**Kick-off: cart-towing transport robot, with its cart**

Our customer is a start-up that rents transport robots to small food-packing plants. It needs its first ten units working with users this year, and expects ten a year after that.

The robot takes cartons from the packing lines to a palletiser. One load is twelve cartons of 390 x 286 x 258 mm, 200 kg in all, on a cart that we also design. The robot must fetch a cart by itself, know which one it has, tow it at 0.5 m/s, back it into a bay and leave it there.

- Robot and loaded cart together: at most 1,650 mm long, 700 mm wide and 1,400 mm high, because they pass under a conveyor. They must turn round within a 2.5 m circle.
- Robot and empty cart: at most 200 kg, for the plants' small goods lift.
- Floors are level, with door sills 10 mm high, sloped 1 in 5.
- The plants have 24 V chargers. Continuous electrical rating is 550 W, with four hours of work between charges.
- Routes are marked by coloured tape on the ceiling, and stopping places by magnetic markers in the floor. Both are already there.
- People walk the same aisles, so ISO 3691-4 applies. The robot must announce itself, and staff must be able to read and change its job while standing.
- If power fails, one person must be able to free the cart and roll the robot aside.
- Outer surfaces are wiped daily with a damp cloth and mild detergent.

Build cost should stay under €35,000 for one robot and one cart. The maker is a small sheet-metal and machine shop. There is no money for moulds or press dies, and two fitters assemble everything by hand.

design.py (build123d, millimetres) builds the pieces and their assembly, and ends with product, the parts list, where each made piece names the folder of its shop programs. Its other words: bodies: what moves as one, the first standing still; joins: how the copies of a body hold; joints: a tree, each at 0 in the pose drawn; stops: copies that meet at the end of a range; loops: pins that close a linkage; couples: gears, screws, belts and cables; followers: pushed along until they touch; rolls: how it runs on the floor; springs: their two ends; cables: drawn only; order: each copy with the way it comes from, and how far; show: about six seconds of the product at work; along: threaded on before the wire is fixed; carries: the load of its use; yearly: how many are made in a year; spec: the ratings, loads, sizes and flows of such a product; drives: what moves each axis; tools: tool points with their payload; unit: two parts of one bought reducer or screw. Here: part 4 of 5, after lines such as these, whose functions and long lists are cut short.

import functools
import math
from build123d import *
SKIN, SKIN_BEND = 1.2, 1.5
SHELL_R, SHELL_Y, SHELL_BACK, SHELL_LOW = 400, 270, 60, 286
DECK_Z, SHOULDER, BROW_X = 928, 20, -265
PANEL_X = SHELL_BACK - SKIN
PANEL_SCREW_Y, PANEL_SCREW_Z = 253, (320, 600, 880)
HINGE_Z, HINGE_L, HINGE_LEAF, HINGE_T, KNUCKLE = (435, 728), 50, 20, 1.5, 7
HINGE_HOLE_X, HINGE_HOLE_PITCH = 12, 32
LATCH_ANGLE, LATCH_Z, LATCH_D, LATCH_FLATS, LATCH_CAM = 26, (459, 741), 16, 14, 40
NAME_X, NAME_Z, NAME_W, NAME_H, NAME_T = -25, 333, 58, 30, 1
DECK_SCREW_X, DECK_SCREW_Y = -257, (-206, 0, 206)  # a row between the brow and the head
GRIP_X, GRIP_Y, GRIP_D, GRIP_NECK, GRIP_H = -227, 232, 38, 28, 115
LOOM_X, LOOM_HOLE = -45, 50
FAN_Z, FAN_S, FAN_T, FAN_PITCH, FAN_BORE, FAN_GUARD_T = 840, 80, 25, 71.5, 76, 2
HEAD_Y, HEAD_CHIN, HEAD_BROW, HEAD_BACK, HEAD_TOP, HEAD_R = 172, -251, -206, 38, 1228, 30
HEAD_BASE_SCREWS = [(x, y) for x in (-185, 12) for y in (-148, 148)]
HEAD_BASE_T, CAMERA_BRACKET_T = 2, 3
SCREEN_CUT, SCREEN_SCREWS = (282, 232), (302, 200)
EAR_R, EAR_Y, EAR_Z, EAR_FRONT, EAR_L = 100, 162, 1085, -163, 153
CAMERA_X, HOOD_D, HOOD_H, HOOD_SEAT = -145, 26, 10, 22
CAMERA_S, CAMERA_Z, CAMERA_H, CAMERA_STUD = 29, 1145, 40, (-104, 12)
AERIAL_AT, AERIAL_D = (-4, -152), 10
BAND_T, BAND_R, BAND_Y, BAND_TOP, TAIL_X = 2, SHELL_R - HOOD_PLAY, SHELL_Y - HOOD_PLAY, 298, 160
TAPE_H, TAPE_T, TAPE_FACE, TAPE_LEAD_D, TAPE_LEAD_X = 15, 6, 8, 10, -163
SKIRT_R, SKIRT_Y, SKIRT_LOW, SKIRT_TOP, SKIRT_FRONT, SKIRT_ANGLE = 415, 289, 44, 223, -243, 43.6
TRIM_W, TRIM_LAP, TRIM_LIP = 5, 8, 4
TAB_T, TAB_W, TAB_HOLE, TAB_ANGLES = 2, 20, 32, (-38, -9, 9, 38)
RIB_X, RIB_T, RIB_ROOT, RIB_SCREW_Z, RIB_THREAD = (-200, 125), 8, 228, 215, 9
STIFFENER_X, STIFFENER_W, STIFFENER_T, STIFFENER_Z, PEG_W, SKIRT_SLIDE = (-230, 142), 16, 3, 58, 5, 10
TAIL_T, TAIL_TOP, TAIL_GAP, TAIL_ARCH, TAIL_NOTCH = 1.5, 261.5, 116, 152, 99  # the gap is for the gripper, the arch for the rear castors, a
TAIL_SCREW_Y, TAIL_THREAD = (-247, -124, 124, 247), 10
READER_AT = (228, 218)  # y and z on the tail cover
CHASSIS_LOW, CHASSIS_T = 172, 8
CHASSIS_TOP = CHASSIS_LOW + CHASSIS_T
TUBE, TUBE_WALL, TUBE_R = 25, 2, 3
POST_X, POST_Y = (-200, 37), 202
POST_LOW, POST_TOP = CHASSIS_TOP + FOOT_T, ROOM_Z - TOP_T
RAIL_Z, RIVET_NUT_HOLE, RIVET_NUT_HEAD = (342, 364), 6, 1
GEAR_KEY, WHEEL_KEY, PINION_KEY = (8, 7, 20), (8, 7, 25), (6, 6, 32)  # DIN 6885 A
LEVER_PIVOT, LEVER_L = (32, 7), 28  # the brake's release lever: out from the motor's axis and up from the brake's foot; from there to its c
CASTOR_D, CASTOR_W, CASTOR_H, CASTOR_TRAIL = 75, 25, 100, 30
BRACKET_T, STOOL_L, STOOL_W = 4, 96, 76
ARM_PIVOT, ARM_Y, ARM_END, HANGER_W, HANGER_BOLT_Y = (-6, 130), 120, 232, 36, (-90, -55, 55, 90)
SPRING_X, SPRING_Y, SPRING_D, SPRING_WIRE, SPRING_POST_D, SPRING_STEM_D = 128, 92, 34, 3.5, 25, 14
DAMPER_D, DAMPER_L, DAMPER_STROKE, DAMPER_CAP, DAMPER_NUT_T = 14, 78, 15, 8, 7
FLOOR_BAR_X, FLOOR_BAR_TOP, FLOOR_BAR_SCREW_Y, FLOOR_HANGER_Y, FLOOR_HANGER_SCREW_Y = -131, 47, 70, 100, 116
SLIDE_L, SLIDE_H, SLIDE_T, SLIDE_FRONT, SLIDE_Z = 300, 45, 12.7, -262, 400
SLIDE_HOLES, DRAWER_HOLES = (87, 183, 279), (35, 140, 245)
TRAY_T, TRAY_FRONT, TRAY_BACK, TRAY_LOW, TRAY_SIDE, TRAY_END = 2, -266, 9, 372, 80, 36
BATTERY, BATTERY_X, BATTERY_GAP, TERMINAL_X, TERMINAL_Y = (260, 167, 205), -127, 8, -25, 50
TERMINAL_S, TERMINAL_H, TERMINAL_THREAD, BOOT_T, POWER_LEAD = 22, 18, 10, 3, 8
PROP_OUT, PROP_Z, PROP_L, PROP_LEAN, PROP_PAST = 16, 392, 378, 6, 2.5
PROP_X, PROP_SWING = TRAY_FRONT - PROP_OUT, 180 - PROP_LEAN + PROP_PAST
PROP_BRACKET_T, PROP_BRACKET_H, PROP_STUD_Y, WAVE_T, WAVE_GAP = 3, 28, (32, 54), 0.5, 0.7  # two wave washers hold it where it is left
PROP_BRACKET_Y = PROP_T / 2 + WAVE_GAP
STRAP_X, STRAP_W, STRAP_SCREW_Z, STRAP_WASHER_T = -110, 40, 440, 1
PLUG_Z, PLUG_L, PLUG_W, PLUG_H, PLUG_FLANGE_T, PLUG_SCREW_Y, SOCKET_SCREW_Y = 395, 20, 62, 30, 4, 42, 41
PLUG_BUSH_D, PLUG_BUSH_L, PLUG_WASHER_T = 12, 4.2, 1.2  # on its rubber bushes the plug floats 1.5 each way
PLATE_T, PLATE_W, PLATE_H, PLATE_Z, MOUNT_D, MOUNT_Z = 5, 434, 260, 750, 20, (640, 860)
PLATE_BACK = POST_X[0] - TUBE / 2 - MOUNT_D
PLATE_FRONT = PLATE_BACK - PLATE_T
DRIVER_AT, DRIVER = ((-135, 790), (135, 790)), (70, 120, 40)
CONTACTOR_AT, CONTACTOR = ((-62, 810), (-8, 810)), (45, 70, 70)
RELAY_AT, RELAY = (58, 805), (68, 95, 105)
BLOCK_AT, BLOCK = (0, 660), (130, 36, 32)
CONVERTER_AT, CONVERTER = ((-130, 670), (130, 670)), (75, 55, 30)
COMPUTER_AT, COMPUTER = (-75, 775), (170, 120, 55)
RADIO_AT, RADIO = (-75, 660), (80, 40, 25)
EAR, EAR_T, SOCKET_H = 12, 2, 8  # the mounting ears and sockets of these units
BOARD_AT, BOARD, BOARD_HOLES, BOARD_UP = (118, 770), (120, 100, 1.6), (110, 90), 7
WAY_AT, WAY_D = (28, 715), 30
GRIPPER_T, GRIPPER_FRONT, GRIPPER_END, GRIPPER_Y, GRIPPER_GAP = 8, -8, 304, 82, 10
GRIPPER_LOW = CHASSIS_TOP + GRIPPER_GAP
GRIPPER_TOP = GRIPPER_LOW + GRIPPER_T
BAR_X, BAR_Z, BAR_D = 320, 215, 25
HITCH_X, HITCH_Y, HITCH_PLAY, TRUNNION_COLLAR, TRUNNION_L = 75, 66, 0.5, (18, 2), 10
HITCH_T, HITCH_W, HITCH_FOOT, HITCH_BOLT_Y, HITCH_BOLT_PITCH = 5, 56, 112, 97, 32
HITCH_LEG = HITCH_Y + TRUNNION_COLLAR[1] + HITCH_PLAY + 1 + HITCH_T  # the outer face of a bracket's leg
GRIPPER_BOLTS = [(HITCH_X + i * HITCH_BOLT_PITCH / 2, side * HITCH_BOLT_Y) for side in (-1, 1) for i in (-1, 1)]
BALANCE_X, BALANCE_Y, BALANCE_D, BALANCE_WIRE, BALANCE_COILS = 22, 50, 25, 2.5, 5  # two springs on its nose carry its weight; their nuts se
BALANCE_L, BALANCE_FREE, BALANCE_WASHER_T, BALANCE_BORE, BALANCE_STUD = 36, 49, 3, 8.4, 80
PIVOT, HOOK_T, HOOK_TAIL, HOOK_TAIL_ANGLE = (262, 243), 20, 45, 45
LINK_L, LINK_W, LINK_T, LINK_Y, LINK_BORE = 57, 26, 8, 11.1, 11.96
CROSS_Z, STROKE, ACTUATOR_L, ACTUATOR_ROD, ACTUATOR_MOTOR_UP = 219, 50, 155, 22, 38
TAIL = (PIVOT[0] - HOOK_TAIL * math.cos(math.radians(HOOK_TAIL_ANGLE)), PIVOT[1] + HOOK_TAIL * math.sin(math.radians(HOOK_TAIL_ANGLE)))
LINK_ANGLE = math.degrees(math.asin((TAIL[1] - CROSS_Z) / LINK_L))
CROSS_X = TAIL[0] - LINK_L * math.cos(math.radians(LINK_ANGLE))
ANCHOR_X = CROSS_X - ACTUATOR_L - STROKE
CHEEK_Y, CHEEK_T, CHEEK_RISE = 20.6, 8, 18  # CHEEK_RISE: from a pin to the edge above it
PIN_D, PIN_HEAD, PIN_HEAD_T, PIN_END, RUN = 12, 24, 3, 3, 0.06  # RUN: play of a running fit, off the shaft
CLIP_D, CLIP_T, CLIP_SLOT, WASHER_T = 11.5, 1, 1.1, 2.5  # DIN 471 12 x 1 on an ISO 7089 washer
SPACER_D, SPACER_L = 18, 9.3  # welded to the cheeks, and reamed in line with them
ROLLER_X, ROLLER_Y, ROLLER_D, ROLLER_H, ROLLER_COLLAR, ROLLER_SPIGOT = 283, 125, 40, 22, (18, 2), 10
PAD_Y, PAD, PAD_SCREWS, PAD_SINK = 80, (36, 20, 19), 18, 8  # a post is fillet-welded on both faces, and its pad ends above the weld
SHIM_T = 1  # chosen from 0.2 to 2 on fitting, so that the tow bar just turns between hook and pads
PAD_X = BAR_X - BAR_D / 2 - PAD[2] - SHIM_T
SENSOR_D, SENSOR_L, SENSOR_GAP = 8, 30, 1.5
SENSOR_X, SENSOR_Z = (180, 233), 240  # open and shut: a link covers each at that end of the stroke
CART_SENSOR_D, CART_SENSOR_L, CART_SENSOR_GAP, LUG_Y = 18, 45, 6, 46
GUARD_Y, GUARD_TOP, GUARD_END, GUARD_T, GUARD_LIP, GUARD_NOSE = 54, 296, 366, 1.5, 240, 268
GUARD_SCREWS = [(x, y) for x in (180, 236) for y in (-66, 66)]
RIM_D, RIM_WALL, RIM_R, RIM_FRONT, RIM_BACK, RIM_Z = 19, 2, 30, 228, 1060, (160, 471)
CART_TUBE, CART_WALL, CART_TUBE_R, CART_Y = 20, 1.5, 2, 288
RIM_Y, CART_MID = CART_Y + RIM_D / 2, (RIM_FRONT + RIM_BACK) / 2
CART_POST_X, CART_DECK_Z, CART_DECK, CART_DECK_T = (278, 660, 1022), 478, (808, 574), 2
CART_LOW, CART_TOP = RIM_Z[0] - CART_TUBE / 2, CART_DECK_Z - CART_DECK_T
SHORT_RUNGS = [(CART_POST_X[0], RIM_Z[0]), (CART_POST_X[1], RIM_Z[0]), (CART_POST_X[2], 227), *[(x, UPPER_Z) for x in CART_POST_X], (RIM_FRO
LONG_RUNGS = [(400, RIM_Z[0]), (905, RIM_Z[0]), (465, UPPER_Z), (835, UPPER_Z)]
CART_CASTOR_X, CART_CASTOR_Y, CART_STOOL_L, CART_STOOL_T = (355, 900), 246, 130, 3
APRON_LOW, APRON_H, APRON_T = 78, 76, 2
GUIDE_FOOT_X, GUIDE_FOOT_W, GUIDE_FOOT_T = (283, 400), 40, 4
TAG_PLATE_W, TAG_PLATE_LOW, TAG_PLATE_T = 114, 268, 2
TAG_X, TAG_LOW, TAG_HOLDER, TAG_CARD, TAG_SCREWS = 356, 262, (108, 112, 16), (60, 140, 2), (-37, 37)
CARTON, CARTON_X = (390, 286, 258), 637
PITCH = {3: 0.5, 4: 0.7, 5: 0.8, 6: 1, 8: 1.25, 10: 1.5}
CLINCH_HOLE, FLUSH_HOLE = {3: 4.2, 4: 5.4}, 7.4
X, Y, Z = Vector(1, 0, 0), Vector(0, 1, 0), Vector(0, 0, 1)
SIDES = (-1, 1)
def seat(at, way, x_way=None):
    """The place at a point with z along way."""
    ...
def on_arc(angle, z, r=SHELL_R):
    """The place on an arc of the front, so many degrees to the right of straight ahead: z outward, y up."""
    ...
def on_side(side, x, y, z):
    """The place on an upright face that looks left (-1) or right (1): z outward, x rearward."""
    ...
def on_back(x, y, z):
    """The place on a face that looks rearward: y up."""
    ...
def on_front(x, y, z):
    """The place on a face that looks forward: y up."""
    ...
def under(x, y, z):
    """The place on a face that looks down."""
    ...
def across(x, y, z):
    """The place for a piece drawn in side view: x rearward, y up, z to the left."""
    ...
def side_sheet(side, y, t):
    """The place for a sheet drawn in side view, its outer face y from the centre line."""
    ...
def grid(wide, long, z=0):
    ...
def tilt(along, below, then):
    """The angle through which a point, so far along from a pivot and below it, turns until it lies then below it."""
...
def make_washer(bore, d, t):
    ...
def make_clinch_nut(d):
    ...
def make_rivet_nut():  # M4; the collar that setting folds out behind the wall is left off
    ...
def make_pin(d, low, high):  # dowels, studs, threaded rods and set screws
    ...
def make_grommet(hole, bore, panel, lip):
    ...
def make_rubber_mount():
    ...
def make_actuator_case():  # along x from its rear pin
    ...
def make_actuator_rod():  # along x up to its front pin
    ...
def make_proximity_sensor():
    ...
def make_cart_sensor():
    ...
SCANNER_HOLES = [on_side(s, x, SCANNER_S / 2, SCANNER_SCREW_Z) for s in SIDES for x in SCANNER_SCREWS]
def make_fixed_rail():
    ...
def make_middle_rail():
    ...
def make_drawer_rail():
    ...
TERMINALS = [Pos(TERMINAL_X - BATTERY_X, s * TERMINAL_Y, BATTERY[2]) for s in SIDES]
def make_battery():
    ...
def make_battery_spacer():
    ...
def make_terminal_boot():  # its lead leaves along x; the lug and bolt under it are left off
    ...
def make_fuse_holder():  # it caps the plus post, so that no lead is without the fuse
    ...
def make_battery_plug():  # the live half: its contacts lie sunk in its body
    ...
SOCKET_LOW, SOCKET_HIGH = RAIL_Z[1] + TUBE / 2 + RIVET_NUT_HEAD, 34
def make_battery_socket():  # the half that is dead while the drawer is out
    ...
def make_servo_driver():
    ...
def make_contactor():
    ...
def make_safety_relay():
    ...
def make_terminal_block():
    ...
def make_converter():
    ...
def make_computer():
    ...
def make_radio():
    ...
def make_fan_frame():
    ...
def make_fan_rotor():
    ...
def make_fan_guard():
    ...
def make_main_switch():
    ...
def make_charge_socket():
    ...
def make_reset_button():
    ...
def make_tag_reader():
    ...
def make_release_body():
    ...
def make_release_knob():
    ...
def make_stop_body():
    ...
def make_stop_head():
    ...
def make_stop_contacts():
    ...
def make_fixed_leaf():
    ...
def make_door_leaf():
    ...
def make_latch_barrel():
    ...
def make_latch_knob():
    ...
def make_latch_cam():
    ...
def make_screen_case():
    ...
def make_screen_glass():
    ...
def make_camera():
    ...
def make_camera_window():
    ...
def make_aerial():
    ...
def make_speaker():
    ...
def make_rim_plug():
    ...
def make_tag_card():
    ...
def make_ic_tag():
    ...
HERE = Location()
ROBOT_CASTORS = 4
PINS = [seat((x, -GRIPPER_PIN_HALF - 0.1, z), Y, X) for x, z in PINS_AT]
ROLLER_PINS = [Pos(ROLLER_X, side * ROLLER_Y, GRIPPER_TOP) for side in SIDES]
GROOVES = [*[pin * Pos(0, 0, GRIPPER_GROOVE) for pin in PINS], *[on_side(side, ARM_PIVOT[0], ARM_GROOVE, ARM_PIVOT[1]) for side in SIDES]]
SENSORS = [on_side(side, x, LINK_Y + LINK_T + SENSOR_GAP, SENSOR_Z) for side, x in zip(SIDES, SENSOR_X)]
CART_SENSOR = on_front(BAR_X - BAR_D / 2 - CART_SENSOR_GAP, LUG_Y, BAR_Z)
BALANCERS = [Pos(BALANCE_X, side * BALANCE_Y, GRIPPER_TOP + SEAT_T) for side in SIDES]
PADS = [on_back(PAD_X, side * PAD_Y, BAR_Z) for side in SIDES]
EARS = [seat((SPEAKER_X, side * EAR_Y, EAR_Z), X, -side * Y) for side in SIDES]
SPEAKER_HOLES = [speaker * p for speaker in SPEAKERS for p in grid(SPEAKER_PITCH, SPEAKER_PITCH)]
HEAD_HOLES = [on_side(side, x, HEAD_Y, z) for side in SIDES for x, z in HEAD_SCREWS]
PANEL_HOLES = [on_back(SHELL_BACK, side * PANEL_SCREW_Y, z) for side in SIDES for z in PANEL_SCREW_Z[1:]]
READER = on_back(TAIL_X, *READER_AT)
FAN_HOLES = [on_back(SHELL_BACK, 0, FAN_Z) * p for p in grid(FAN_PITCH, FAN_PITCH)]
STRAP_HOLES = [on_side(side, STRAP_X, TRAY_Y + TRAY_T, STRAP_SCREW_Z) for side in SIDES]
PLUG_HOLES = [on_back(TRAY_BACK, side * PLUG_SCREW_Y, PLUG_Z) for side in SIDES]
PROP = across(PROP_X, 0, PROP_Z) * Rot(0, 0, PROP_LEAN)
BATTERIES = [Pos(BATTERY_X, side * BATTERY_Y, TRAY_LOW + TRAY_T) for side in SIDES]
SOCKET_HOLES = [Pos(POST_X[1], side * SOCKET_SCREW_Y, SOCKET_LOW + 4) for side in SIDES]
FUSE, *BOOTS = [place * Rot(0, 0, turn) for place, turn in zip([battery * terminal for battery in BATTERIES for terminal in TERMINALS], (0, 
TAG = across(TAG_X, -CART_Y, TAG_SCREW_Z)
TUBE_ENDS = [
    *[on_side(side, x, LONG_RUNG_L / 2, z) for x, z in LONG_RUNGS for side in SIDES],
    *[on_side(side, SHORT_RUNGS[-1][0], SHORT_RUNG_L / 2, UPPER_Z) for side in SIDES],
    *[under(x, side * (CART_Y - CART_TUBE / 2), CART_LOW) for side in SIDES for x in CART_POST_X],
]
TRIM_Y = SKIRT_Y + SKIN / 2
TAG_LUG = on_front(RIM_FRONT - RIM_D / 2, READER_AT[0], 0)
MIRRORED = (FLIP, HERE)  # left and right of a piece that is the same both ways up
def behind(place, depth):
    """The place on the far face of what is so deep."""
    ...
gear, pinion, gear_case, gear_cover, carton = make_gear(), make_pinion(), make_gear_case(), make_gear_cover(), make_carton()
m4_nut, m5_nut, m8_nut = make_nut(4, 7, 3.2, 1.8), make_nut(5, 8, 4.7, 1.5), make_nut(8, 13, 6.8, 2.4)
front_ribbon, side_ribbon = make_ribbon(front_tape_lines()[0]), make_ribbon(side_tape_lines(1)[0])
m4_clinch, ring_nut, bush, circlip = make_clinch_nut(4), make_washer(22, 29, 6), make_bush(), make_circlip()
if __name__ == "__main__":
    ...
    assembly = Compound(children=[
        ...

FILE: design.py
        *[Pos(FLOOR_BAR_X, side * FLOOR_BAR_SCREW_Y, FLOOR_BAR_TOP + FLOOR_HANGER_T) * make_button_screw(4, 8) for side in SIDES],  # Floor sensor screw
        *[under(FLOOR_BAR_X, side * FLOOR_HANGER_SCREW_Y, CHASSIS_LOW - FLOOR_HANGER_T) * make_cap_screw(5, 10) for side in SIDES],  # Floor hanger screw

        Pos(0, 0, GRIPPER_LOW) * make_gripper_base(),  # Gripper base-1
        *[side_sheet(side, GRIPPER_PIN_HALF, CHEEK_T) * make_cheek() for side in SIDES],  # Cheek
        *[pad * make_pad_post() for pad in PADS],  # Pad post
        on_back(PAD_X, LUG_Y, BAR_Z) * make_sensor_lug(),  # Sensor lug-1
        *[across(HITCH_X, side * (HITCH_Y - GRIPPER_T / 2) - GRIPPER_T / 2, BAR_Z) * make_trunnion_lug() for side in SIDES],  # Trunnion lug
        *[on_side(side, HITCH_X, HITCH_Y, BAR_Z) * make_trunnion() for side in SIDES],  # Trunnion
        *[Pos(HITCH_X, 0, 0) * Rot(0, 0, turn) * make_hitch_bracket() for turn in (180, 0)],  # Hitch bracket
        *[behind(on_side(side, HITCH_X, HITCH_LEG, BAR_Z), HITCH_T) * bush for side in SIDES],  # Hitch bush
        *[Pos(BALANCE_X, side * BALANCE_Y, CHASSIS_LOW + BALANCE_STUD) * make_pin(8, -BALANCE_STUD, 0) for side in SIDES],  # Balance stud
        *[place * make_balance_spring() for place in BALANCERS],  # Balance spring
        *[place * make_balance_seat() for place in BALANCERS],  # Balance seat
        *[place * Pos(0, 0, BALANCE_L) * FLIP * make_balance_washer() for place in BALANCERS],  # Balance washer
        *[place * Pos(0, 0, BALANCE_L + BALANCE_WASHER_T) * m8_nut for place in BALANCERS],  # Balance nut
        *[pad * make_pad_shim() for pad in PADS],  # Pad shim
        *[pad * Pos(0, 0, SHIM_T) * make_pad() for pad in PADS],  # Pad
        *[pad * Pos(s * PAD_SCREWS / 2, 0, SHIM_T + PAD[2] - PAD_SINK) * make_cap_screw(5, 20) for pad in PADS for s in SIDES],  # Pad screw
        across(PIVOT[0], 0, PIVOT[1]) * make_hook(),  # Hook-1
        *[on_side(side, x, HOOK_T / 2, z) * bush for side in SIDES for x, z in (PIVOT, TAIL)],  # Hook bush
        *[across(CROSS_X, side * (LINK_Y + LINK_T / 2), CROSS_Z) * Rot(0, 0, LINK_ANGLE) * make_link() for side in SIDES],  # Link
        *[on_side(side, CROSS_X, LINK_Y + LINK_T, CROSS_Z) * bush for side in SIDES],  # Link bush
        across(TAIL[0], 20, TAIL[1]) * make_pin(PIN_D, 0, 40),  # Link dowel-1
        Pos(ANCHOR_X, 0, CROSS_Z) * make_actuator_case(),  # Actuator case-1
        Pos(CROSS_X, 0, CROSS_Z) * make_actuator_rod(),  # Actuator rod-1
        *[pin * make_gripper_pin() for pin in PINS],  # Gripper pin
        *[Pos(x, side * (CHEEK_Y + CHEEK_T / 2), z + (PIN_D - RUN) / 2 + 12) * make_pin(4, -12, 0) for x, z in PINS_AT[:2] for side in SIDES],  # Pin screw
        *[groove * Pos(0, 0, -WASHER_T - 0.05) * make_washer(13, 24, WASHER_T) for groove in GROOVES],  # Pin washer
        *[groove * circlip for groove in GROOVES],  # Circlip
        *[on_side(side, x, CHEEK_Y - SPACER_L, z) * make_spacer() for x, z in PINS_AT[:2] for side in SIDES],  # Spacer
        *[on_side(side, CROSS_X, CHEEK_Y + 0.1, CROSS_Z) * make_slide_roller() for side in SIDES],  # Slide roller
        *[pin * make_roller_pin() for pin in ROLLER_PINS],  # Roller pin
        *[pin * Pos(0, 0, ROLLER_COLLAR[1] + 0.05) * make_guide_roller() for pin in ROLLER_PINS],  # Guide roller
        *[pin * Pos(0, 0, ROLLER_GROOVE) * circlip for pin in ROLLER_PINS],  # Roller circlip
        *[place * make_proximity_sensor() for place in SENSORS],  # Proximity sensor
        *[on_side(side, x, GRIPPER_PIN_HALF, SENSOR_Z) * make_nut(SENSOR_D, 13, 4) for side, x in zip(SIDES, SENSOR_X)],  # Sensor nut
        CART_SENSOR * make_cart_sensor(),  # Cart sensor-1
        on_back(PAD_X, LUG_Y, BAR_Z) * make_nut(CART_SENSOR_D, 24, 4),  # Cart sensor nut-1
        *[Pos(x, y, CHASSIS_TOP + HITCH_T) * make_cap_screw(8, 16) for x, y in GRIPPER_BOLTS],  # Gripper screw
        HERE * make_gripper_cover(),  # Gripper cover-1
        *[Pos(x, y, GRIPPER_TOP + GUARD_T) * make_button_screw(5, 8) for x, y in GUARD_SCREWS],  # Gripper cover screw
        HERE * make_tail_cover(),  # Tail cover-1
        *[on_back(TAIL_X, y, CHASSIS_LOW + CHASSIS_T / 2) * make_button_screw(4, 10) for y in TAIL_SCREW_Y],  # Tail screw

        *[slide * make_fixed_rail() for slide in SLIDES],  # Fixed rail
        *[slide * make_middle_rail() for slide in SLIDES],  # Middle rail
        *[slide * make_drawer_rail() for slide in SLIDES],  # Drawer rail
        *[slide * Pos(x, 0, 1.2) * make_button_screw(4, 6) for slide in SLIDES for x in SLIDE_HOLES],  # Rail screw
        HERE * make_battery_tray(),  # Battery tray-1
        *[slide * Pos(x, 0, SLIDE_T + TRAY_T) * make_low_screw() for slide in SLIDES for x in DRAWER_HOLES],  # Tray screw
        *[place * make_battery() for place in BATTERIES],  # Battery
        Pos(BATTERY_X, 0, TRAY_LOW + TRAY_T) * make_battery_spacer(),  # Battery spacer-1
        *[place * make_terminal_boot() for place in BOOTS],  # Terminal boot
        PROP * make_prop(),  # Prop-1
        PROP * Pos(0, PROP_L) * make_prop_grip(),  # Prop grip-1
        *[Pos(PROP_X, 0, PROP_Z) * turn * make_prop_bracket() for turn in MIRRORED],  # Prop bracket
        *[on_side(side, PROP_X, PROP_BRACKET_Y - WAVE_T, PROP_Z) * make_washer(8.4, 16, WAVE_T) for side in SIDES],  # Prop washer
        on_side(-1, PROP_X, PROP_BRACKET_Y + PROP_BRACKET_T, PROP_Z) * make_cap_screw(8, 30),  # Prop screw-1
        on_side(1, PROP_X, PROP_BRACKET_Y + PROP_BRACKET_T, PROP_Z) * m8_nut,  # Prop nut-1
        *[stud * Pos(0, 0, -TRAY_T) * make_pin(5, 0, 15) for stud in PROP_STUDS],  # Prop stud
        *[stud * Pos(0, 0, PROP_BRACKET_T) * m5_nut for stud in PROP_STUDS],  # Prop bracket nut
        Pos(STRAP_X, 0, 0) * make_battery_strap(),  # Battery strap-1
        *[hole * Pos(0, 0, -2 * TRAY_T) * make_washer(5, FLUSH_HOLE, TRAY_T) for hole in STRAP_HOLES],  # Strap nut
        *[hole * make_washer(5.3, 10, STRAP_WASHER_T) for hole in STRAP_HOLES],  # Strap washer
        *[hole * Pos(0, 0, STRAP_WASHER_T) * make_button_screw(5, 6) for hole in STRAP_HOLES],  # Strap screw
        on_back(TRAY_BACK, 0, PLUG_Z) * make_battery_plug(),  # Battery plug-1
        *[hole * Pos(0, 0, -TRAY_T) * make_pin(4, 0, 15) for hole in PLUG_HOLES],  # Plug stud
        *[hole * make_washer(4.2, PLUG_BUSH_D, PLUG_BUSH_L) for hole in PLUG_HOLES],  # Plug bush
        *[hole * Pos(0, 0, PLUG_BUSH_L) * make_washer(4.3, 16, PLUG_WASHER_T) for hole in PLUG_HOLES],  # Plug washer
        *[hole * Pos(0, 0, PLUG_BUSH_L + PLUG_WASHER_T) * m4_nut for hole in PLUG_HOLES],  # Plug nut
        Pos(POST_X[1], 0, SOCKET_LOW) * make_battery_socket(),  # Battery socket-1
        *[hole * make_cap_screw(4, 16) for hole in SOCKET_HOLES],  # Socket screw
        *[hole * Pos(0, 0, -4 - RIVET_NUT_HEAD) * make_rivet_nut() for hole in SOCKET_HOLES],  # Rivet nut
        FUSE * make_fuse_holder(),  # Fuse holder-1
        FUSE * Pos(0, 0, TERMINAL_H + BOOT_T) * make_cap_screw(6, 10),  # Fuse screw-1

        on_back(PLATE_FRONT, 0, 0) * make_electronics_plate(),  # Electronics plate-1
        *[on_back(PLATE_BACK, y, z) * make_rubber_mount() for y, z in MOUNTS],  # Rubber mount
        *[on_front(PLATE_FRONT, y, z) * make_cap_screw(6, 10) for y, z in MOUNTS],  # Plate screw
        *[on_back(POST_X[0] - TUBE / 2 + TUBE_WALL, y, z) * make_cap_screw(6, 8) for y, z in MOUNTS],  # Mount screw
        *[on_back(PLATE_BACK, *at) * make_servo_driver() for at in DRIVER_AT],  # Servo driver
        *[on_back(PLATE_BACK, *at) * make_contactor() for at in CONTACTOR_AT],  # Contactor
        on_back(PLATE_BACK, *RELAY_AT) * make_safety_relay(),  # Safety relay-1
        on_back(PLATE_BACK, *BLOCK_AT) * make_terminal_block(),  # Terminal block-1
        on_back(PLATE_BACK, *CONVERTER_AT[0]) * make_converter(),  # Computer converter-1
        on_back(PLATE_BACK, *CONVERTER_AT[1]) * make_converter(),  # Logic converter-1
        on_front(PLATE_FRONT, *COMPUTER_AT) * make_computer(),  # Computer-1
        on_front(PLATE_FRONT, *RADIO_AT) * make_radio(),  # Radio-1
        *[on_back(PLATE_BACK + EAR_T, y, z) * make_cap_screw(4, 6) for y, z in REAR_EARS],  # Rear unit screw
        *[on_front(PLATE_FRONT - EAR_T, y, z) * make_cap_screw(4, 6) for y, z in FRONT_EARS],  # Front unit screw
        *[on_front(PLATE_BACK, y, z) * make_washer(3, CLINCH_HOLE[3], PLATE_T + BOARD_UP) for y, z in STANDOFFS],  # Standoff
        on_front(PLATE_FRONT - BOARD_UP, *BOARD_AT) * make_io_board(),  # IO board-1
        *[on_front(PLATE_FRONT - BOARD_UP - BOARD[2], y, z) * make_button_screw(3, 6) for y, z in STANDOFFS],  # Board screw
        on_back(PLATE_BACK, *WAY_AT) * make_grommet(WAY_D, WAY_D - 8, PLATE_T, 0.6),  # Plate grommet-1

        HERE * make_front_shell(),  # Front shell-1
        HERE * make_left_panel(),  # Left panel-1
        HERE * make_right_panel(),  # Right panel-1
        HERE * make_deck(),  # Deck-1
        HERE * make_brow(),  # Brow-1
        HERE * make_door_stop(),  # Door stop-1
        *[Pos(x, y, DECK_Z) * make_button_screw(6, 10) for x, y in POSTS],  # Hood screw
        *[Pos(DECK_SCREW_X, y, DECK_Z) * make_button_screw(4, 8) for y in DECK_SCREW_Y],  # Deck screw
        HERE * make_door(),  # Door-1
        *[leaf * make_fixed_leaf() for leaf in FIXED_LEAVES],  # Fixed leaf
        *[leaf * make_door_leaf() for leaf in DOOR_LEAVES],  # Door leaf
        *[hole * Pos(0, 0, HINGE_T) * make_button_screw(4, 10) for hole in FIXED_LEAF_HOLES + DOOR_LEAF_HOLES],  # Hinge screw
        *[behind(hole, SKIN) * m4_nut for hole in FIXED_LEAF_HOLES + DOOR_LEAF_HOLES],  # Hinge nut
        *[latch * make_latch_barrel() for latch in LATCHES],  # Latch barrel
        *[latch * make_latch_knob() for latch in LATCHES],  # Latch knob
        *[latch * make_latch_cam() for latch in LATCHES],  # Latch cam
        *[behind(latch, SKIN + 0.1) * make_nut(LATCH_D, 19, 4) for latch in LATCHES],  # Latch nut
        HATCH * make_hatch(),  # Hatch-1
        *[HATCH * hole * Pos(0, 0, SKIN) * make_button_screw(4, 8) for hole in HATCH_HOLES],  # Hatch screw
        *[behind(HATCH * hole, SKIN) * m4_clinch for hole in HATCH_HOLES],  # Hatch nut
        on_side(-1, NAME_X, SHELL_Y, NAME_Z) * make_name_plate(),  # Name plate-1
        *[stop * make_stop_body() for stop in STOPS],  # Stop body
        *[stop * make_stop_head() for stop in STOPS],  # Stop head
        *[stop * make_stop_contacts() for stop in STOPS],  # Stop contacts
        *[behind(stop, SKIN) * ring_nut for stop in STOPS],  # Stop nut
        *[Pos(GRIP_X, side * GRIP_Y, DECK_Z) * make_grip() for side in SIDES],  # Grip
        *[Pos(GRIP_X, side * GRIP_Y, DECK_Z + GRIP_THREAD - 2) * make_pin(8, -40, 0) for side in SIDES],  # Grip stud
        *[under(GRIP_X, side * GRIP_Y, POST_TOP) * m8_nut for side in SIDES],  # Grip nut
        Pos(LOOM_X, 0, DECK_Z) * make_grommet(LOOM_HOLE, LOOM_HOLE - 8, SKIN, 2),  # Deck grommet-1

        on_back(PANEL_X, 0, 0) * make_rear_panel(),  # Rear panel-1
        *[hole * make_button_screw(4, 8) for hole in PANEL_HOLES],  # Panel screw
        *[behind(hole, 2 * SKIN) * m4_clinch for hole in PANEL_HOLES],  # Panel nut
        *[on_back(SHELL_BACK, side * PANEL_SCREW_Y, PANEL_SCREW_Z[0]) * make_button_screw(4, 12) for side in SIDES],  # Tie screw
        on_front(PANEL_X, 0, FAN_Z) * make_fan_frame(),  # Fan frame-1
        on_front(PANEL_X, 0, FAN_Z) * make_fan_rotor(),  # Fan rotor-1
        on_front(PANEL_X - FAN_T, 0, FAN_Z) * make_fan_guard(),  # Fan guard-1
        *[hole * make_button_screw(4, 35) for hole in FAN_HOLES],  # Fan screw
        *[behind(hole, SKIN + FAN_T + FAN_GUARD_T) * m4_nut for hole in FAN_HOLES],  # Fan nut
        CONTROLS[0] * make_main_switch(),  # Main switch-1
        CONTROLS[1] * make_charge_socket(),  # Charge socket-1
        CONTROLS[2] * make_reset_button(),  # Reset button-1
        CONTROLS[3] * make_release_body(),  # Release body-1
        CONTROLS[3] * make_release_knob(),  # Release knob-1
        READER * make_tag_reader(),  # Tag reader-1
        *[place * ring_nut for place in (*[behind(control, SKIN) for control in CONTROLS], behind(READER, TAIL_T))],  # Ring nut

        HERE * make_head_base(),  # Head base-1
        *[Pos(x, y, DECK_Z + HEAD_BASE_T) * make_cap_screw(6, 10) for x, y in HEAD_BASE_SCREWS],  # Head base screw
        *[behind(hole, SKIN + HEAD_BASE_T) * m4_clinch for hole in HEAD_HOLES],  # Head nut
        *[Pos(CAMERA_STUD[0], side * CAMERA_STUD[1], DECK_Z) * make_pin(5, 0, 15) for side in SIDES],  # Camera stud
        HERE * make_camera_bracket(),  # Camera bracket-1
        *[Pos(CAMERA_STUD[0], side * CAMERA_STUD[1], DECK_Z + HEAD_BASE_T + CAMERA_BRACKET_T) * m5_nut for side in SIDES],  # Camera nut
        Pos(CAMERA_X, 0, CAMERA_Z) * make_camera(),  # Camera-1

        *[on_back(CAMERA_X + CAMERA_S / 2 + CAMERA_BRACKET_T, 0, z) * make_cap_screw(3, 8) for z in CAMERA_SCREW_Z],  # Camera screw
        HERE * make_head_wrap(),  # Head wrap-1
        *[side_sheet(side, HEAD_Y, SKIN) * make_head_side() for side in SIDES],  # Head side
        *[ear * make_ear_band() for ear in EARS],  # Ear band
        *[ear * Pos(0, 0, (SKIN - EAR_L) / 2) * make_ear_front() for ear in EARS],  # Ear front
        *[ear * Pos(0, 0, (EAR_L - SKIN) / 2) * make_ear_back() for ear in EARS],  # Ear back
        *[hole * make_button_screw(4, 8) for hole in HEAD_HOLES],  # Head screw
        *[speaker * make_speaker() for speaker in SPEAKERS],  # Speaker
        *[hole * Pos(0, 0, 2) * make_button_screw(3, 6) for hole in SPEAKER_HOLES],  # Speaker screw
        *[behind(hole, SKIN) * make_clinch_nut(3) for hole in SPEAKER_HOLES],  # Speaker nut
        FACE * make_screen_case(),  # Screen case-1
        FACE * make_screen_glass(),  # Screen glass-1
        *[behind(FACE * p, SKIN) * make_cap_screw(4, 6) for p in grid(*SCREEN_SCREWS)],  # Screen screw
        Pos(CAMERA_X, 0, HEAD_TOP) * make_lens_hood(),  # Lens hood-1
        Pos(CAMERA_X, 0, HEAD_TOP + HOOD_H - LENS_T - 1) * make_camera_window(),  # Camera window-1
        Pos(*AERIAL_AT, HEAD_TOP) * make_aerial(),  # Aerial-1
        under(*AERIAL_AT, HEAD_TOP - SKIN) * make_nut(AERIAL_D, 16, 5),  # Aerial nut-1

        HERE * make_front_skirt(),  # Front skirt-1
        *[side_sheet(side, SKIRT_Y + SKIN, SKIN) * make_side_skirt() for side in SIDES],  # Side skirt
        *[Pos(0, 0, STIFFENER_Z) * turn * make_skirt_stiffener() for turn in MIRRORED],  # Skirt stiffener
        *[on_side(side, x, SKIRT_Y + SKIN, RIB_SCREW_Z) * make_button_screw(4, 8) for side in SIDES for x in RIB_X],  # Rib screw
        *[tab * make_skirt_tab() for tab in TABS],  # Skirt tab
        *[tab * seat((0, -TAB_T, -TAB_HOLE), -Y) * make_cap_screw(5, 10) for tab in TABS],  # Skirt screw
        HERE * make_arch_trim(),  # Arch trim-1
        *[on_back(SKIRT_FRONT - TRIM_LIP, side * TRIM_Y, SKIRT_LOW) * make_sill_trim() for side in SIDES],  # Sill trim
        *[seat((SKIRT_FRONT, side * TRIM_Y, SKIRT_LOW + TRIM_LAP), Z, -Y) * make_corner_trim() for side in SIDES],  # Corner trim
        Pos(0, 0, BUMPER_Z) * make_front_bumper(),  # Front bumper-1
        Pos(0, 0, BUMPER_Z) * make_left_bumper(),  # Left bumper-1
        Pos(0, 0, BUMPER_Z) * make_right_bumper(),  # Right bumper-1
        Pos(0, 0, TAPE_Z) * front_ribbon,  # Front tape switch-1
        *[Pos(0, 0, TAPE_Z) * turn * side_ribbon for turn in MIRRORED],  # Side tape switch
        Pos(0, 0, STRIP_Z) * front_ribbon,  # Front slot strip-1
        *[Pos(0, 0, STRIP_Z) * turn * side_ribbon for turn in MIRRORED],  # Side slot strip
        *[way * make_grommet(TAPE_LEAD_D, TAPE_LEAD_D - 4, BAND_T + 0.2, 0.6) for way in (on_arc(0, TAPE_Z, BAND_R), *[on_side(side, TAPE_LEAD_X, BAND_Y, TAPE_Z) for side in SIDES])],  # Band grommet

        *[Pos(CART_MID, 0, RIM_Z[1]) * Rot(0, 0, turn) * make_rim_half() for turn in (180, 0)],  # Rim half
        Pos(RIM_FRONT + LOWER_RIM_LEG, 0, RIM_Z[0]) * Rot(0, 0, 180) * make_lower_rim(),  # Lower rim-1
        *[on_back(RIM_FRONT + LOWER_RIM_LEG, side * RIM_Y, RIM_Z[0]) * make_rim_plug() for side in SIDES],  # Rim plug
        *[Pos(x, side * (CART_Y - CART_TUBE / 2), CART_LOW) * make_cart_post() for side in SIDES for x in CART_POST_X],  # Cart post
        *[across(x, SHORT_RUNG_L / 2, z) * make_short_rung() for x, z in SHORT_RUNGS],  # Short rung
        *[across(x, LONG_RUNG_L / 2, z) * make_long_rung() for x, z in LONG_RUNGS],  # Long rung
        *[end * make_tube_cap() for end in TUBE_ENDS],  # Tube cap
        Pos(CART_MID, 0, CART_TOP) * make_cart_deck(),  # Cart deck-1
        *[Pos(x, y, 0) * make_cart_stool() for x, y in CASTOR_AT[ROBOT_CASTORS:]],  # Cart stool
        *[on_side(side, x, CART_Y, APRON_LOW + APRON_H / 2) * make_apron() for x in CART_CASTOR_X for side in SIDES],  # Apron
        *[Pos(0, 0, BAR_Z) * turn * make_guide() for turn in MIRRORED],  # Guide
        *[face(x, 0, 0) * make_guide_foot() for face in (on_front, on_back) for x in GUIDE_FOOT_X],  # Guide foot
        TAG_LUG * make_tag_lug(),  # Tag lug-1
        TAG_LUG * Pos(0, READER_AT[1], TAG_PLATE_T) * make_ic_tag(),  # IC tag-1
        across(BAR_X, 0, BAR_Z) * make_tow_bar(),  # Tow bar-1
        side_sheet(-1, CART_Y, TAG_PLATE_T) * make_tag_plate(),  # Tag plate-1
        TAG * make_tag_holder(),  # Tag holder-1
        *[TAG * Pos(x, 0, TAG_SEAT) * make_button_screw(4, 14) for x in TAG_SCREWS],  # Tag screw
        *[behind(TAG * Pos(x, 0), TAG_PLATE_T) * m4_nut for x in TAG_SCREWS],  # Tag nut
        TAG * Pos(0, TAG_LEDGE + (TAG_CARD[1] - TAG_HOLDER[1]) / 2, TAG_BACK) * make_tag_card(),  # Tag card-1
        *[Pos(CARTON_X, 0, CART_DECK_Z + tier * CARTON[2]) * p * carton for tier in range(3) for p in grid(*CARTON[:2])],  # Carton
    ])


# ---------------------------------------------------------------- Product

def xyz(v):
    return [round(c, 3) for c in Vector(v.position if isinstance(v, Location) else v)]


def out(place):
    """The way that a place's z points."""
    return Plane(place).z_dir


def copies(name, *numbers):
    return [f"{name}-{n}" for n in numbers]


def run(name, first, last):
    return copies(name, *range(first, last + 1))


def each(n, *names):
    return [f"{name}-{n}" for name in names]


def share(name, n, count):
    """The copies that go with unit n, where each unit has so many."""
    return run(name, (n - 1) * count + 1, n * count)


def made(material, finish, *names):
    return {name: {"folder": name.lower().replace(" ", "_"), "material": material, "finish": finish} for name in names}


def standard(size, *names):
    return {name: {"bought": size, **({"finish": SATIN} if name in BRIGHT_SCREWS else {})} for name in names}


def bought(name, material, finish, grams, *threads, **more):
    return {"bought": name, "material": material, "finish": finish, "grams": grams, **({"threads": list(threads)} if threads else {}), **more}


def thread(d, place, start, end, male=False, pitch=None):
    return {"male": male, "d": d, "pitch": pitch or PITCH[d], "from": xyz(place * Pos(0, 0, start)), "to": xyz(place * Pos(0, 0, end))}


def neck(d, pitch, deep):
    """The thread under a panel part's collar."""
    return thread(d, HERE, -deep, -0.5, True, pitch)


def joint(kind, name, on, at, axis, *span, **more):
    return {"name": name, "type": kind, "on": on, "moves": name, "at": xyz(at), "axis": xyz(axis), **({"range": list(span)} if span else {}), **more}


def joined(how, first, *others):
    return [[other, first, how] for other in others]


def paired(how, firsts, seconds):
    return [[a, b, how] for a, b in zip(firsts, seconds)]


def put(names, way=None, travel=40, **more):
    names = [names] if isinstance(names, str) else list(names)
    return {"put": names, **({"from": [round(c, 6) for c in way], "travel": travel} if way else {}), **more}


def one_by_one(names, places, travel=30):
    return [put(name, out(place), travel) for name, place in zip(names, places)]


def group(name, *steps):
    return {"group": name, "steps": list(steps)}


STAINLESS, STEEL, ALUMINIUM, MIRROR, SATIN, BLACK = "stainless steel 304", "mild steel S235", "aluminium 6061-T6", "chrome", "stainless steel", "black paint"
BRIGHT_SCREWS = ("Hood screw", "Deck screw", "Head screw", "Hatch screw", "Hinge screw", "Rib screw", "Panel screw", "Tie screw", "Fan screw", "Tail screw", "Gripper cover screw")  # stainless, on the skin and covers that are wiped
GEAR_MOTOR = "brushless servo gear motor 24 V 200 W, 0.64 N m, right-angle planetary gearbox 25:1, spring brake 0.3 N m with hand release lever, encoder"
ACTUATOR = "linear actuator 24 V 60 W, 1000 N, 15 mm/s, stroke 50, self-locking screw, end switches, hand winder for a 6 mm hexagon key"
CASTOR = "swivel castor with top plate 77 x 67, wheel 75 x 25 with a crowned polyurethane tread of 60 Shore D, 75 kg"
STOP_BUTTON = "low emergency stop button 22 mm with 30 mm head, twist release, 2 NC"
DRAWER_SLIDE = "heavy ball-bearing drawer slide 45 x 300, full extension, lock-in, 68 kg"
HINGE, LATCH = "butt hinge 50 x 40 x 1.5, stainless, 2 screws a leaf", "quarter-turn latch with knob, M16 barrel, cam 40"
SCANNER, FAN = "safety laser scanner 24 V 6 W, 190 degrees, switched protective and warning fields", "fan 24 V 2 W, 80 x 80 x 25, 60 m3/h"
SCREEN = "panel-mount touch monitor 12 V 15 W, IP65 front"
SHOCK_ABSORBER = "adjustable hydraulic shock absorber M14 x 1.5, stroke 15, with buffer cap and return spring"
RELEASE = "twist-lock pull knob for two Bowden cables, 22 mm panel hole, stroke 10, with 2 NC contacts"
CART_SENSOR_UNIT = "inductive proximity sensor M18 x 1, 24 V PNP, flush, 12 mm on all metals, with its nut"
CLINCH_STEEL, FOR_STAINLESS = "stainless steel A286", "precipitation hardened, for stainless sheet up to 90 HRB"

PIECES = {
    **made(STEEL, BLACK, "Chassis plate", "Front band", "Side band", "Front post", "Rear post", "Cross rail", "Foot", "Slide plate", "Top frame", "Castor stool", "Arm hanger", "Swing arm",
           "Scanner bracket", "Gripper base", "Cheek", "Pad post", "Sensor lug", "Hood tie", "Skirt rib", "Hitch bracket", "Trunnion lug", "Spacer"),
    **made(STAINLESS, MIRROR, "Front shell", "Left panel", "Right panel", "Deck", "Brow", "Door stop", "Door", "Hatch", "Rear panel", "Head wrap", "Head side", "Ear band", "Ear front", "Ear back",
           "Front skirt", "Side skirt", "Skirt tab", "Skirt stiffener"),
    **made(STAINLESS, SATIN, "Head base", "Battery tray", "Battery strap", "Rim half", "Lower rim", "Cart post", "Short rung", "Long rung", "Cart deck", "Cart stool", "Apron", "Guide", "Tow bar", "Tag plate", "Pad shim", "Tube cap",
           "Tie shim", "Guide foot", "Tag lug", "Prop bracket", "Gripper cover", "Tail cover"),
    **made("stainless steel 303", SATIN, "Gripper pin", "Arm pin", "Roller pin", "Spring post", "Wheel cap", "Trunnion", "Balance washer", "Balance seat"),
    **made("steel C45", "steel", "Axle"),
    **made("case-hardening steel 16MnCr5", "steel", "Gear", "Pinion", "Seal sleeve"),
    **made("structural steel S355", "zinc steel", "Hook", "Link"),
    **made(ALUMINIUM, "aluminium", "Gear case", "Gear cover", "Wheel hub", "Prop grip"),
    **made("aluminium 5052-H32", "aluminium", "Electronics plate", "Camera bracket", "Floor hanger", "Prop"),
    **made("aluminium 5052-H32", "#1c2440 paint", "Name plate"),
    **made(ALUMINIUM, "black anodised", "Lens hood"),
    **made("acetal (POM)", "black plastic", "Grip", "Guide roller", "Pad"),
    **made("phosphor bronze", "bronze", "Slide roller"),
    **made("spring steel", "steel", "Arm spring", "Balance spring"),
    **made("TPU", "#2c2c2e plastic", "Tyre"),
    **made("foam", "#8f8288 plastic", "Front bumper", "Left bumper", "Right bumper"),
    **made("rubber EPDM", "black rubber", "Sill trim", "Corner trim"),
    **made("PETG", "#2038b8 plastic", "Tag holder"),
    **made("FR4", "green plastic", "IO board"),
    **standard("ISO4762 M3x8", "Camera screw"),
    **standard("ISO4762 M4x6", "Rear unit screw", "Front unit screw", "Screen screw"),
    **standard("ISO4762 M4x16", "Socket screw"),
    **standard("ISO4762 M5x10", "Scanner screw", "Floor hanger screw", "Skirt screw"),
    **standard("ISO4762 M5x20", "Pad screw"),
    **standard("ISO4762 M6x8", "Mount screw"),
    **standard("ISO4762 M6x10", "Fuse screw", "Plate screw", "Head base screw", "Bracket screw"),
    **standard("ISO4762 M6x20", "Gearbox screw"),
    **standard("ISO4762 M6x35", "Cover screw"),
    **standard("ISO4762 M6x80", "Post screw"),
    **standard("ISO4762 M8x12", "Hanger screw"),
    **standard("ISO4762 M8x16", "Foot screw", "Gripper screw"),
    **standard("ISO4762 M8x20", "Wheel screw", "Case screw"),
    **standard("ISO4762 M8x30", "Prop screw"),
    **standard("ISO7380 M3x6", "Board screw", "Speaker screw"),
    **standard("ISO7380 M4x6", "Rail screw"),
    **standard("ISO7380 M4x8", "Floor sensor screw", "Hatch screw", "Panel screw", "Head screw", "Rib screw", "Deck screw"),
    **standard("ISO7380 M4x10", "Tail screw", "Hinge screw"),
    **standard("ISO7380 M4x12", "Tie screw"),
    **standard("ISO7380 M4x14", "Tag screw"),
    **standard("ISO7380 M4x35", "Fan screw"),
    **standard("ISO7380 M5x6", "Strap screw"),
    **standard("ISO7380 M5x8", "Gripper cover screw"),
    **standard("ISO7380 M6x10", "Hood screw"),
    **standard("ISO4017 M8x20", "Castor bolt"),
    **standard("ISO7040 M8", "Castor nut", "Grip nut", "Balance nut", "Prop nut"),
    **standard("ISO10511 M4", "Plug nut", "Hinge nut", "Fan nut", "Tag nut"),
    **standard("ISO7040 M5", "Camera nut", "Prop bracket nut"),
    **standard("ISO4035 M8x1", "Sensor nut"),
    **standard("ISO4035 M10x1", "Aerial nut"),
    **standard("ISO4035 M14x1.5", "Damper nut"),
    **standard("ISO4026 M4x12", "Pin screw"),
    **standard("ISO4026 M5x5", "Set screw"),
    **standard("ISO7089 M5", "Strap washer"),
    **standard("ISO7089 M12", "Pin washer"),
    **standard("DIN137 M8", "Prop washer"),
    **standard("ISO2338 6x20", "Cover dowel"),
    **standard("ISO2338 8x20", "Case dowel"),
    **standard("ISO2338 12x40", "Link dowel"),
    **standard("ROD M8x40", "Grip stud"),
    **standard(f"ROD M8x{BALANCE_STUD}", "Balance stud"),
    **standard("STANDOFF M3x12", "Standoff"),
    **standard("BEARING 6205", "Inner ring", "Outer ring"),
    **{name: bought("shaft circlip DIN 471 12 x 1, groove 11.5 x 1.1", "spring steel", "blackened steel", 0.5) for name in ("Circlip", "Roller circlip")},
    **{name: bought("flanged dry bush 12 x 14 x 9, flange 20, steel-backed with a PTFE lining", "steel", "zinc steel", 4) for name in ("Arm bush", "Hook bush", "Link bush", "Hitch bush")},
    **{name: bought("parallel key DIN6885 A {} x {} x {}, steel C45".format(*size), "steel C45", "steel", grams) for name, size, grams in (("Gear key", GEAR_KEY, 8), ("Wheel key", WHEEL_KEY, 10), ("Pinion key", PINION_KEY, 9))},
    "Shaft seal": bought("rotary shaft seal 30 x 47 x 7, type A, nbr", "rubber NBR", "black rubber", 12),
    "Stop washer": bought("large or penny washer M6, 30 x 1.5, zinc steel", "zinc steel", "zinc steel", 8),
    "Plug washer": bought("large or penny washer M4, 16 x 1.2, zinc steel", "zinc steel", "zinc steel", 1.8),
    "Arm damper": bought(SHOCK_ABSORBER, "steel", "blackened steel", 62, thread(DAMPER_D, HERE, 0, -DAMPER_L, True, 1.5)),
    "Damper rod": bought(SHOCK_ABSORBER, "steel", "steel", 8),
    "Lock washer": bought("wedge-locking washer pair M8, 8.7 x 13.5 x 2.5", "zinc steel", "zinc steel", 1.5),
    "Rivet nut": bought("blind rivet nut M4, flat head, sheet 0.5-3, steel", "zinc steel", "zinc steel", 1.4, thread(4, HERE, -5.5, -10)),
    "Speaker nut": bought(f"self-clinching nut M3, hole {CLINCH_HOLE[3]}, {FOR_STAINLESS}", CLINCH_STEEL, SATIN, 0.3, thread(3, HERE, 1.5, -0.9)),
    **{name: bought(f"self-clinching nut M4, hole {CLINCH_HOLE[4]}, {FOR_STAINLESS}", CLINCH_STEEL, SATIN, 0.6, thread(4, HERE, 2, -0.9)) for name in ("Hatch nut", "Panel nut", "Head nut")},
    "Plug stud": bought(f"self-clinching flush stud M4 x 15, {FOR_STAINLESS}", CLINCH_STEEL, SATIN, 1.5, thread(4, HERE, 2, 15, True)),
    **{name: bought(f"self-clinching flush stud M5 x 15, {FOR_STAINLESS}", CLINCH_STEEL, SATIN, 2.3, thread(5, HERE, 2, 15, True)) for name in ("Camera stud", "Prop stud")},
    "Strap nut": bought("self-clinching flush nut M5, hole 7.4, for stainless sheet of 2", "stainless steel", SATIN, 0.4, thread(5, HERE, 0, TRAY_T)),
    "Tray screw": bought("ultra-low-head socket screw M4 x 5, head 8 x 0.9", "stainless steel", SATIN, 0.8, thread(4, HERE, 0, -5, True)),
    "Gearbox case": bought(GEAR_MOTOR, "aluminium", "aluminium", 1250),
    "Gearbox output": bought(GEAR_MOTOR, "steel", "steel", 750),
    "Motor stator": bought(GEAR_MOTOR, "steel", BLACK, 850),
    "Motor rotor": bought(GEAR_MOTOR, "steel", "steel", 450),
    "Motor brake": bought(GEAR_MOTOR, "steel", "zinc steel", 300),
    "Brake lever": bought(GEAR_MOTOR, "steel", "zinc steel", 14),
    "Motor encoder": bought(GEAR_MOTOR, "pa6", "black plastic", 60),
    "Castor plate": bought(CASTOR, "zinc steel", "zinc steel", 153),
    "Castor fork": bought(CASTOR, "zinc steel", "zinc steel", 194),
    "Castor wheel": bought(CASTOR, "pa6", "dark grey plastic", 87),
    "Scanner body": bought(SCANNER, "aluminium", BLACK, 550, *[thread(5, hole, 0, -9) for hole in SCANNER_HOLES]),
    "Scanner window": bought(SCANNER, "PC", "black plastic", 150),
    "Floor sensor": bought("magnetic guide and marker sensor bar 24 V 2 W, 180 wide", "aluminium", BLACK, 180, *[thread(4, Pos(0, s * FLOOR_BAR_SCREW_Y), 0, -8) for s in SIDES]),
    "Actuator case": bought(ACTUATOR, "aluminium", "aluminium", 750),
    "Actuator rod": bought(ACTUATOR, "stainless steel", SATIN, 200),
    "Proximity sensor": bought("inductive proximity sensor M8 x 1, 24 V PNP, flush, 3 mm on all metals, angled lead", "brass", "nickel", 12, thread(SENSOR_D, HERE, 0, SENSOR_L - 6, True, 1)),
    "Cart sensor": bought(CART_SENSOR_UNIT, "brass", "nickel", 55, thread(CART_SENSOR_D, HERE, 0, CART_SENSOR_L - 6, True, 1)),
    "Cart sensor nut": bought(CART_SENSOR_UNIT, "brass", "nickel", 8, thread(CART_SENSOR_D, HERE, 0, 4, pitch=1)),
    "Fixed rail": bought(DRAWER_SLIDE, "zinc steel", "zinc steel", 228),
    "Middle rail": bought(DRAWER_SLIDE, "zinc steel", "zinc steel", 192),
    "Drawer rail": bought(DRAWER_SLIDE, "zinc steel", "zinc steel", 240, *[thread(4, Pos(x, 0), SLIDE_T, SLIDE_T - 2.5) for x in DRAWER_HOLES]),
    "Battery": bought("sealed lead-acid battery 12 V 65 Ah", "ABS", "dark grey plastic", 21000, *[thread(6, terminal, TERMINAL_H, TERMINAL_H - TERMINAL_THREAD) for terminal in TERMINALS]),
    "Battery spacer": bought("self-adhesive sponge rubber strip 20 x 8, by the metre", "foam", "black rubber", 8),
    "Terminal boot": bought("insulating boot for a square battery post", "rubber", "black rubber", 9),
    "Battery plug": bought("floating blind-mate battery connector, 2 poles, 75 A, the half with shrouded contacts", "PC", "grey plastic", 70),
    "Battery socket": bought("floating blind-mate battery connector, 2 poles, 75 A, the half with pins and pilots", "PC", "grey plastic", 80),
    "Plug bush": bought("rubber bush with a steel sleeve, 4.2 x 12 x 4.2", "rubber", "black rubber", 0.8),
    "Fuse holder": bought("battery post fuse holder with its cover and a 40 A 58 V fuse", "pa6", "red plastic", 60),
    "Rubber mount": bought("rubber buffer mount 20 x 20 M6, two tapped holes", "rubber", "black rubber", 18, thread(6, HERE, 0, 7), thread(6, HERE, MOUNT_D, MOUNT_D - 7)),
    "Servo driver": bought("brushless servo driver 24 V, 10 A, 20 A peak, safe torque off, separate logic supply, encoder input and output", "aluminium", BLACK, 330),
    "Contactor": bought("safety contactor, 24 V coil 3 W, 50 A DC, mirror contact", "pa6", "grey plastic", 380),
    "Safety relay": bought("programmable safety controller 24 V 8 W, PL e, 24 inputs, 12 outputs, speed monitor for two encoders", "pa6", "yellow plastic", 480),
    "Terminal block": bought("distribution block 24 V 60 A with six fused ways", "pa6", "grey plastic", 180),
    "Computer converter": bought("DC converter 24 V to 12 V 60 W", "aluminium", "aluminium", 190),
    "Logic converter": bought("DC converter 24 V to 5 V 15 W", "aluminium", "aluminium", 150),
    "Computer": bought("fanless industrial computer 12 V 25 W with video capture, CAN and audio", "aluminium", "aluminium", 1300),
    "Radio": bought("wireless LAN bridge 5 V 3 W", "aluminium", BLACK, 110),
    "Plate grommet": bought("nylon snap bush for a 30 mm hole, 22 bore, 5 mm panel", "pa6", "black plastic", 3),
    "Scanner grommet": bought("nylon snap bush for a 16 mm hole, 12 bore, 3 mm panel", "pa6", "black plastic", 0.7),
    "Band grommet": bought("nylon snap bush for a 10 mm hole, 6 bore, 2 mm panel", "pa6", "black plastic", 0.3),
    "Deck grommet": bought("rubber grommet for a 50 mm hole, 50 x 42, 1.2 mm panel", "rubber", "black rubber", 6, flexible=True),
    "Fixed leaf": bought(HINGE, "stainless steel", SATIN, 22),
    "Door leaf": bought(HINGE, "stainless steel", SATIN, 15),
    "Latch barrel": bought(LATCH, "zinc die-cast", "black paint", 17, neck(LATCH_D, 1, 12)),
    "Latch knob": bought(LATCH, "pa6", "black plastic", 8),
    "Latch cam": bought(LATCH, "zinc steel", "zinc steel", 9),
    "Latch nut": bought(LATCH, "zinc steel", "zinc steel", 3, thread(LATCH_D, HERE, 0, 4, pitch=1)),
    "Stop body": bought(STOP_BUTTON, "pa6", "black plastic", 14, neck(22, 1.5, 13)),
    "Stop head": bought(STOP_BUTTON, "pa6", "#a01420 plastic", 9),
    "Stop contacts": bought(STOP_BUTTON, "pa6", "grey plastic", 28),
    "Stop nut": bought(STOP_BUTTON, "pa6", "grey plastic", 4, thread(22, HERE, 0, 6, pitch=1.5)),
    "Ring nut": bought("fixing ring M22 x 1.5", "pa6", "grey plastic", 4, thread(22, HERE, 0, 6, pitch=1.5)),
    "Fan frame": bought(FAN, "PBT", "black plastic", 55),
    "Fan rotor": bought(FAN, "PBT", "black plastic", 35),
    "Fan guard": bought("finger guard for an 80 mm fan", "pa6", "black plastic", 8),
    "Main switch": bought("battery main switch 48 V 100 A, 22 mm panel hole", "pa6", "red plastic", 120, neck(22, 1.5, 20)),
    "Charge socket": bought("charging socket, 2 poles of 30 A and a pilot contact, 22 mm panel hole", "pa6", "black plastic", 35, neck(22, 1.5, 20)),
    "Reset button": bought("lit push button 22 mm, 24 V, 1 NO", "pa6", "blue plastic", 25, neck(22, 1.5, 20)),
    "Release body": bought(RELEASE, "zinc die-cast", "zinc steel", 70, neck(22, 1.5, 20)),
    "Release knob": bought(RELEASE, "pa6", "black plastic", 30),
    "Tag reader": bought("IC tag reader 12 V 2 W, 22 mm panel hole", "pa6", "black plastic", 90, neck(22, 1.5, 20)),
    "Camera": bought("colour CCD camera 12 V 3 W with C-mount lens", "aluminium", BLACK, 130, *[thread(3, on_back(CAMERA_S / 2, 0, z - CAMERA_Z), 0, -6) for z in CAMERA_SCREW_Z]),
    "Camera window": bought("glass window 20 x 2", "glass", "clear", 1.6),
    "Aerial": bought("stub aerial 2.4 GHz, M10 x 1", "ABS", "black plastic", 20, neck(AERIAL_D, 1, 12)),
    "Speaker": bought("loudspeaker 8 ohm 5 W, 66 square, 33 deep", "steel", BLACK, 120),
    "Screen case": bought(SCREEN, "aluminium", "black plastic", 2600, *[thread(4, p, 0, 6) for p in grid(*SCREEN_SCREWS)]),
    "Screen glass": bought(SCREEN, "glass", "#b4c0f5 paint", 190),
    "Arch trim": bought("U-channel edge trim 5 x 12 for 1.2 sheet, EPDM, by the metre", "rubber EPDM", "black rubber", 45, flexible=True),
    "Front tape switch": bought("four-wire safety tape switch 24 V, 15 x 6, 540 long", "PVC", "yellow plastic", 56),
    "Side tape switch": bought("four-wire safety tape switch 24 V, 15 x 6, 500 long", "PVC", "yellow plastic", 52),
    **{name: bought("sponge rubber strip 15 x 6, by the metre", "foam", "grey rubber", 8) for name in ("Front slot strip", "Side slot strip")},
    "Rim plug": bought("rubber end plug for tube 19 x 2", "rubber", "grey rubber", 3),
    "Tag card": bought("plastic job card 60 x 140", "PVC", "#e8a0e0 plastic", 20),
    "IC tag": bought("passive IC tag for metal, 50 x 25 x 6", "ABS", "black plastic", 9),
    "Carton": bought("packed carton 390 x 286 x 258", "card", "#a98040 paint", 15000, prop=True),
}

HANDS = ((1, -1, "left"), (2, 1, "right"))
CASTOR_NAMES = ("left front", "right front", "left rear", "right rear", "cart front left", "cart front right", "cart back left", "cart back right")
CASTOR_CARRIERS = ("chassis", "chassis", "swing arm", "swing arm", "cart", "cart", "cart", "cart")
STOP_NAMES = ("left stop", "right stop", "left rear stop", "right rear stop")
DOOR_OPEN, CART_OUT = 150, 400
ARM_UP = tilt(SPRING_X + SPRING_POST_D / 2 - ARM_PIVOT[0], ARM_PIVOT[1] - CASTOR_H - SPRING_STEM_L, ARM_PIVOT[1] - CASTOR_H - BRACKET_T)
HITCH_DOWN = tilt(TAIL_X - TAIL_T - HITCH_X, BAR_Z - CHASSIS_TOP, BAR_Z - GRIPPER_LOW)
HITCH_UP = tilt(HITCH_X - GRIPPER_FRONT, BAR_Z - GRIPPER_LOW, BAR_Z - CHASSIS_TOP)
LEVER_RATIO = round(math.degrees(1 / LEVER_L), 2)
HINGE_AT = FIXED_LEAVES[0] * Pos(-HINGE_HOLE_X, 0, KNUCKLE / 2)
CAPPED_RUNGS = [*run("Long rung", 1, 4), "Short rung-7"]
LATCHES_OPEN = {"latch 1": 90, "latch 2": 90}
DRAWER_OUT = {**LATCHES_OPEN, "door": DOOR_OPEN, **{name: SLIDE_L / 2 for name in ("left rail", "right rail", "drawer")}}
BUMPERS = [(*each(1, "Front bumper", "Front band", "Front tape switch", "Front slot strip"), -X),
           *[(f"{hand.title()} bumper-1", *each(n, "Side band", "Side tape switch", "Side slot strip"), side * Y) for n, side, hand in HANDS]]


def castor_mount(n):
    return [f"Castor plate-{n}", *share("Castor bolt", n, 4), *share("Castor nut", n, 4)]


BODIES = {
    "chassis": ["Chassis plate-1"],
    **{f"{hand} wheel": [*each(n, "Axle", "Gear", "Gear key", "Wheel key", "Seal sleeve", "Wheel hub", "Tyre", "Wheel cap", "Lock washer", "Wheel screw"), *share("Inner ring", n, 2)] for n, _, hand in HANDS},
    **{f"{hand} pinion": each(n, "Pinion", "Gearbox output", "Pinion key", "Set screw") for n, _, hand in HANDS},
    **{f"{hand} rotor": each(n, "Motor rotor") for n, _, hand in HANDS},
    **{f"{hand} brake lever": each(n, "Brake lever") for n, _, hand in HANDS},
    "release": ["Release knob-1"],
    "swing arm": ["Swing arm-1", "Arm damper-1", *run("Damper nut", 1, 2), *run("Arm bush", 1, 2), *castor_mount(3), *castor_mount(4)],
    "damper": ["Damper rod-1"],
    **{f"{name} swivel": each(n, "Castor fork") for n, name in enumerate(CASTOR_NAMES, 1)},
    **{f"{name} castor": each(n, "Castor wheel") for n, name in enumerate(CASTOR_NAMES, 1)},
    "hitch": [*each(1, "Gripper base", "Sensor lug", "Gripper cover", "Cart sensor", "Cart sensor nut"),
              *[c for n in (1, 2) for c in each(n, "Cheek", "Pad post", "Pad shim", "Pad", "Trunnion lug", "Trunnion", "Gripper pin", "Pin washer", "Circlip", "Roller pin", "Roller circlip", "Proximity sensor", "Sensor nut", "Balance seat")],
              *[c for n in range(1, 5) for c in each(n, "Pad screw", "Spacer", "Pin screw", "Gripper cover screw")]],
    "actuator": ["Actuator case-1"],
    "gripper": ["Actuator rod-1", *each(3, "Gripper pin", "Pin washer", "Circlip"), *run("Slide roller", 1, 2)],
    "links": [*run("Link", 1, 2), *run("Link bush", 1, 2), "Link dowel-1"],
    "hook": ["Hook-1", *run("Hook bush", 1, 4)],
    **{f"{hand} roller": each(n, "Guide roller") for n, _, hand in HANDS},
    "door": ["Door-1", *run("Door leaf", 1, 2), *run("Hinge screw", 5, 8), *run("Hinge nut", 5, 8), *run("Latch barrel", 1, 2), *run("Latch nut", 1, 2)],
    **{f"latch {n}": each(n, "Latch knob", "Latch cam") for n in (1, 2)},
    **{f"{hand} rail": each(n, "Middle rail") for n, _, hand in HANDS},
    "drawer": [*each(1, "Battery tray", "Battery strap", "Battery plug", "Battery spacer", "Fuse holder", "Fuse screw", "Prop screw", "Prop nut"), *run("Tray screw", 1, 6), *run("Terminal boot", 1, 3), *run("Prop stud", 1, 4), *run("Prop bracket nut", 1, 4),
               *[c for n in (1, 2) for c in each(n, "Drawer rail", "Battery", "Prop bracket", "Prop washer", "Strap nut", "Strap washer", "Strap screw", "Plug stud", "Plug bush", "Plug washer", "Plug nut")]],
    "prop": each(1, "Prop", "Prop grip"),
    **{name: each(n, "Stop head") for n, name in enumerate(STOP_NAMES, 1)},
    "fan": ["Fan rotor-1"],
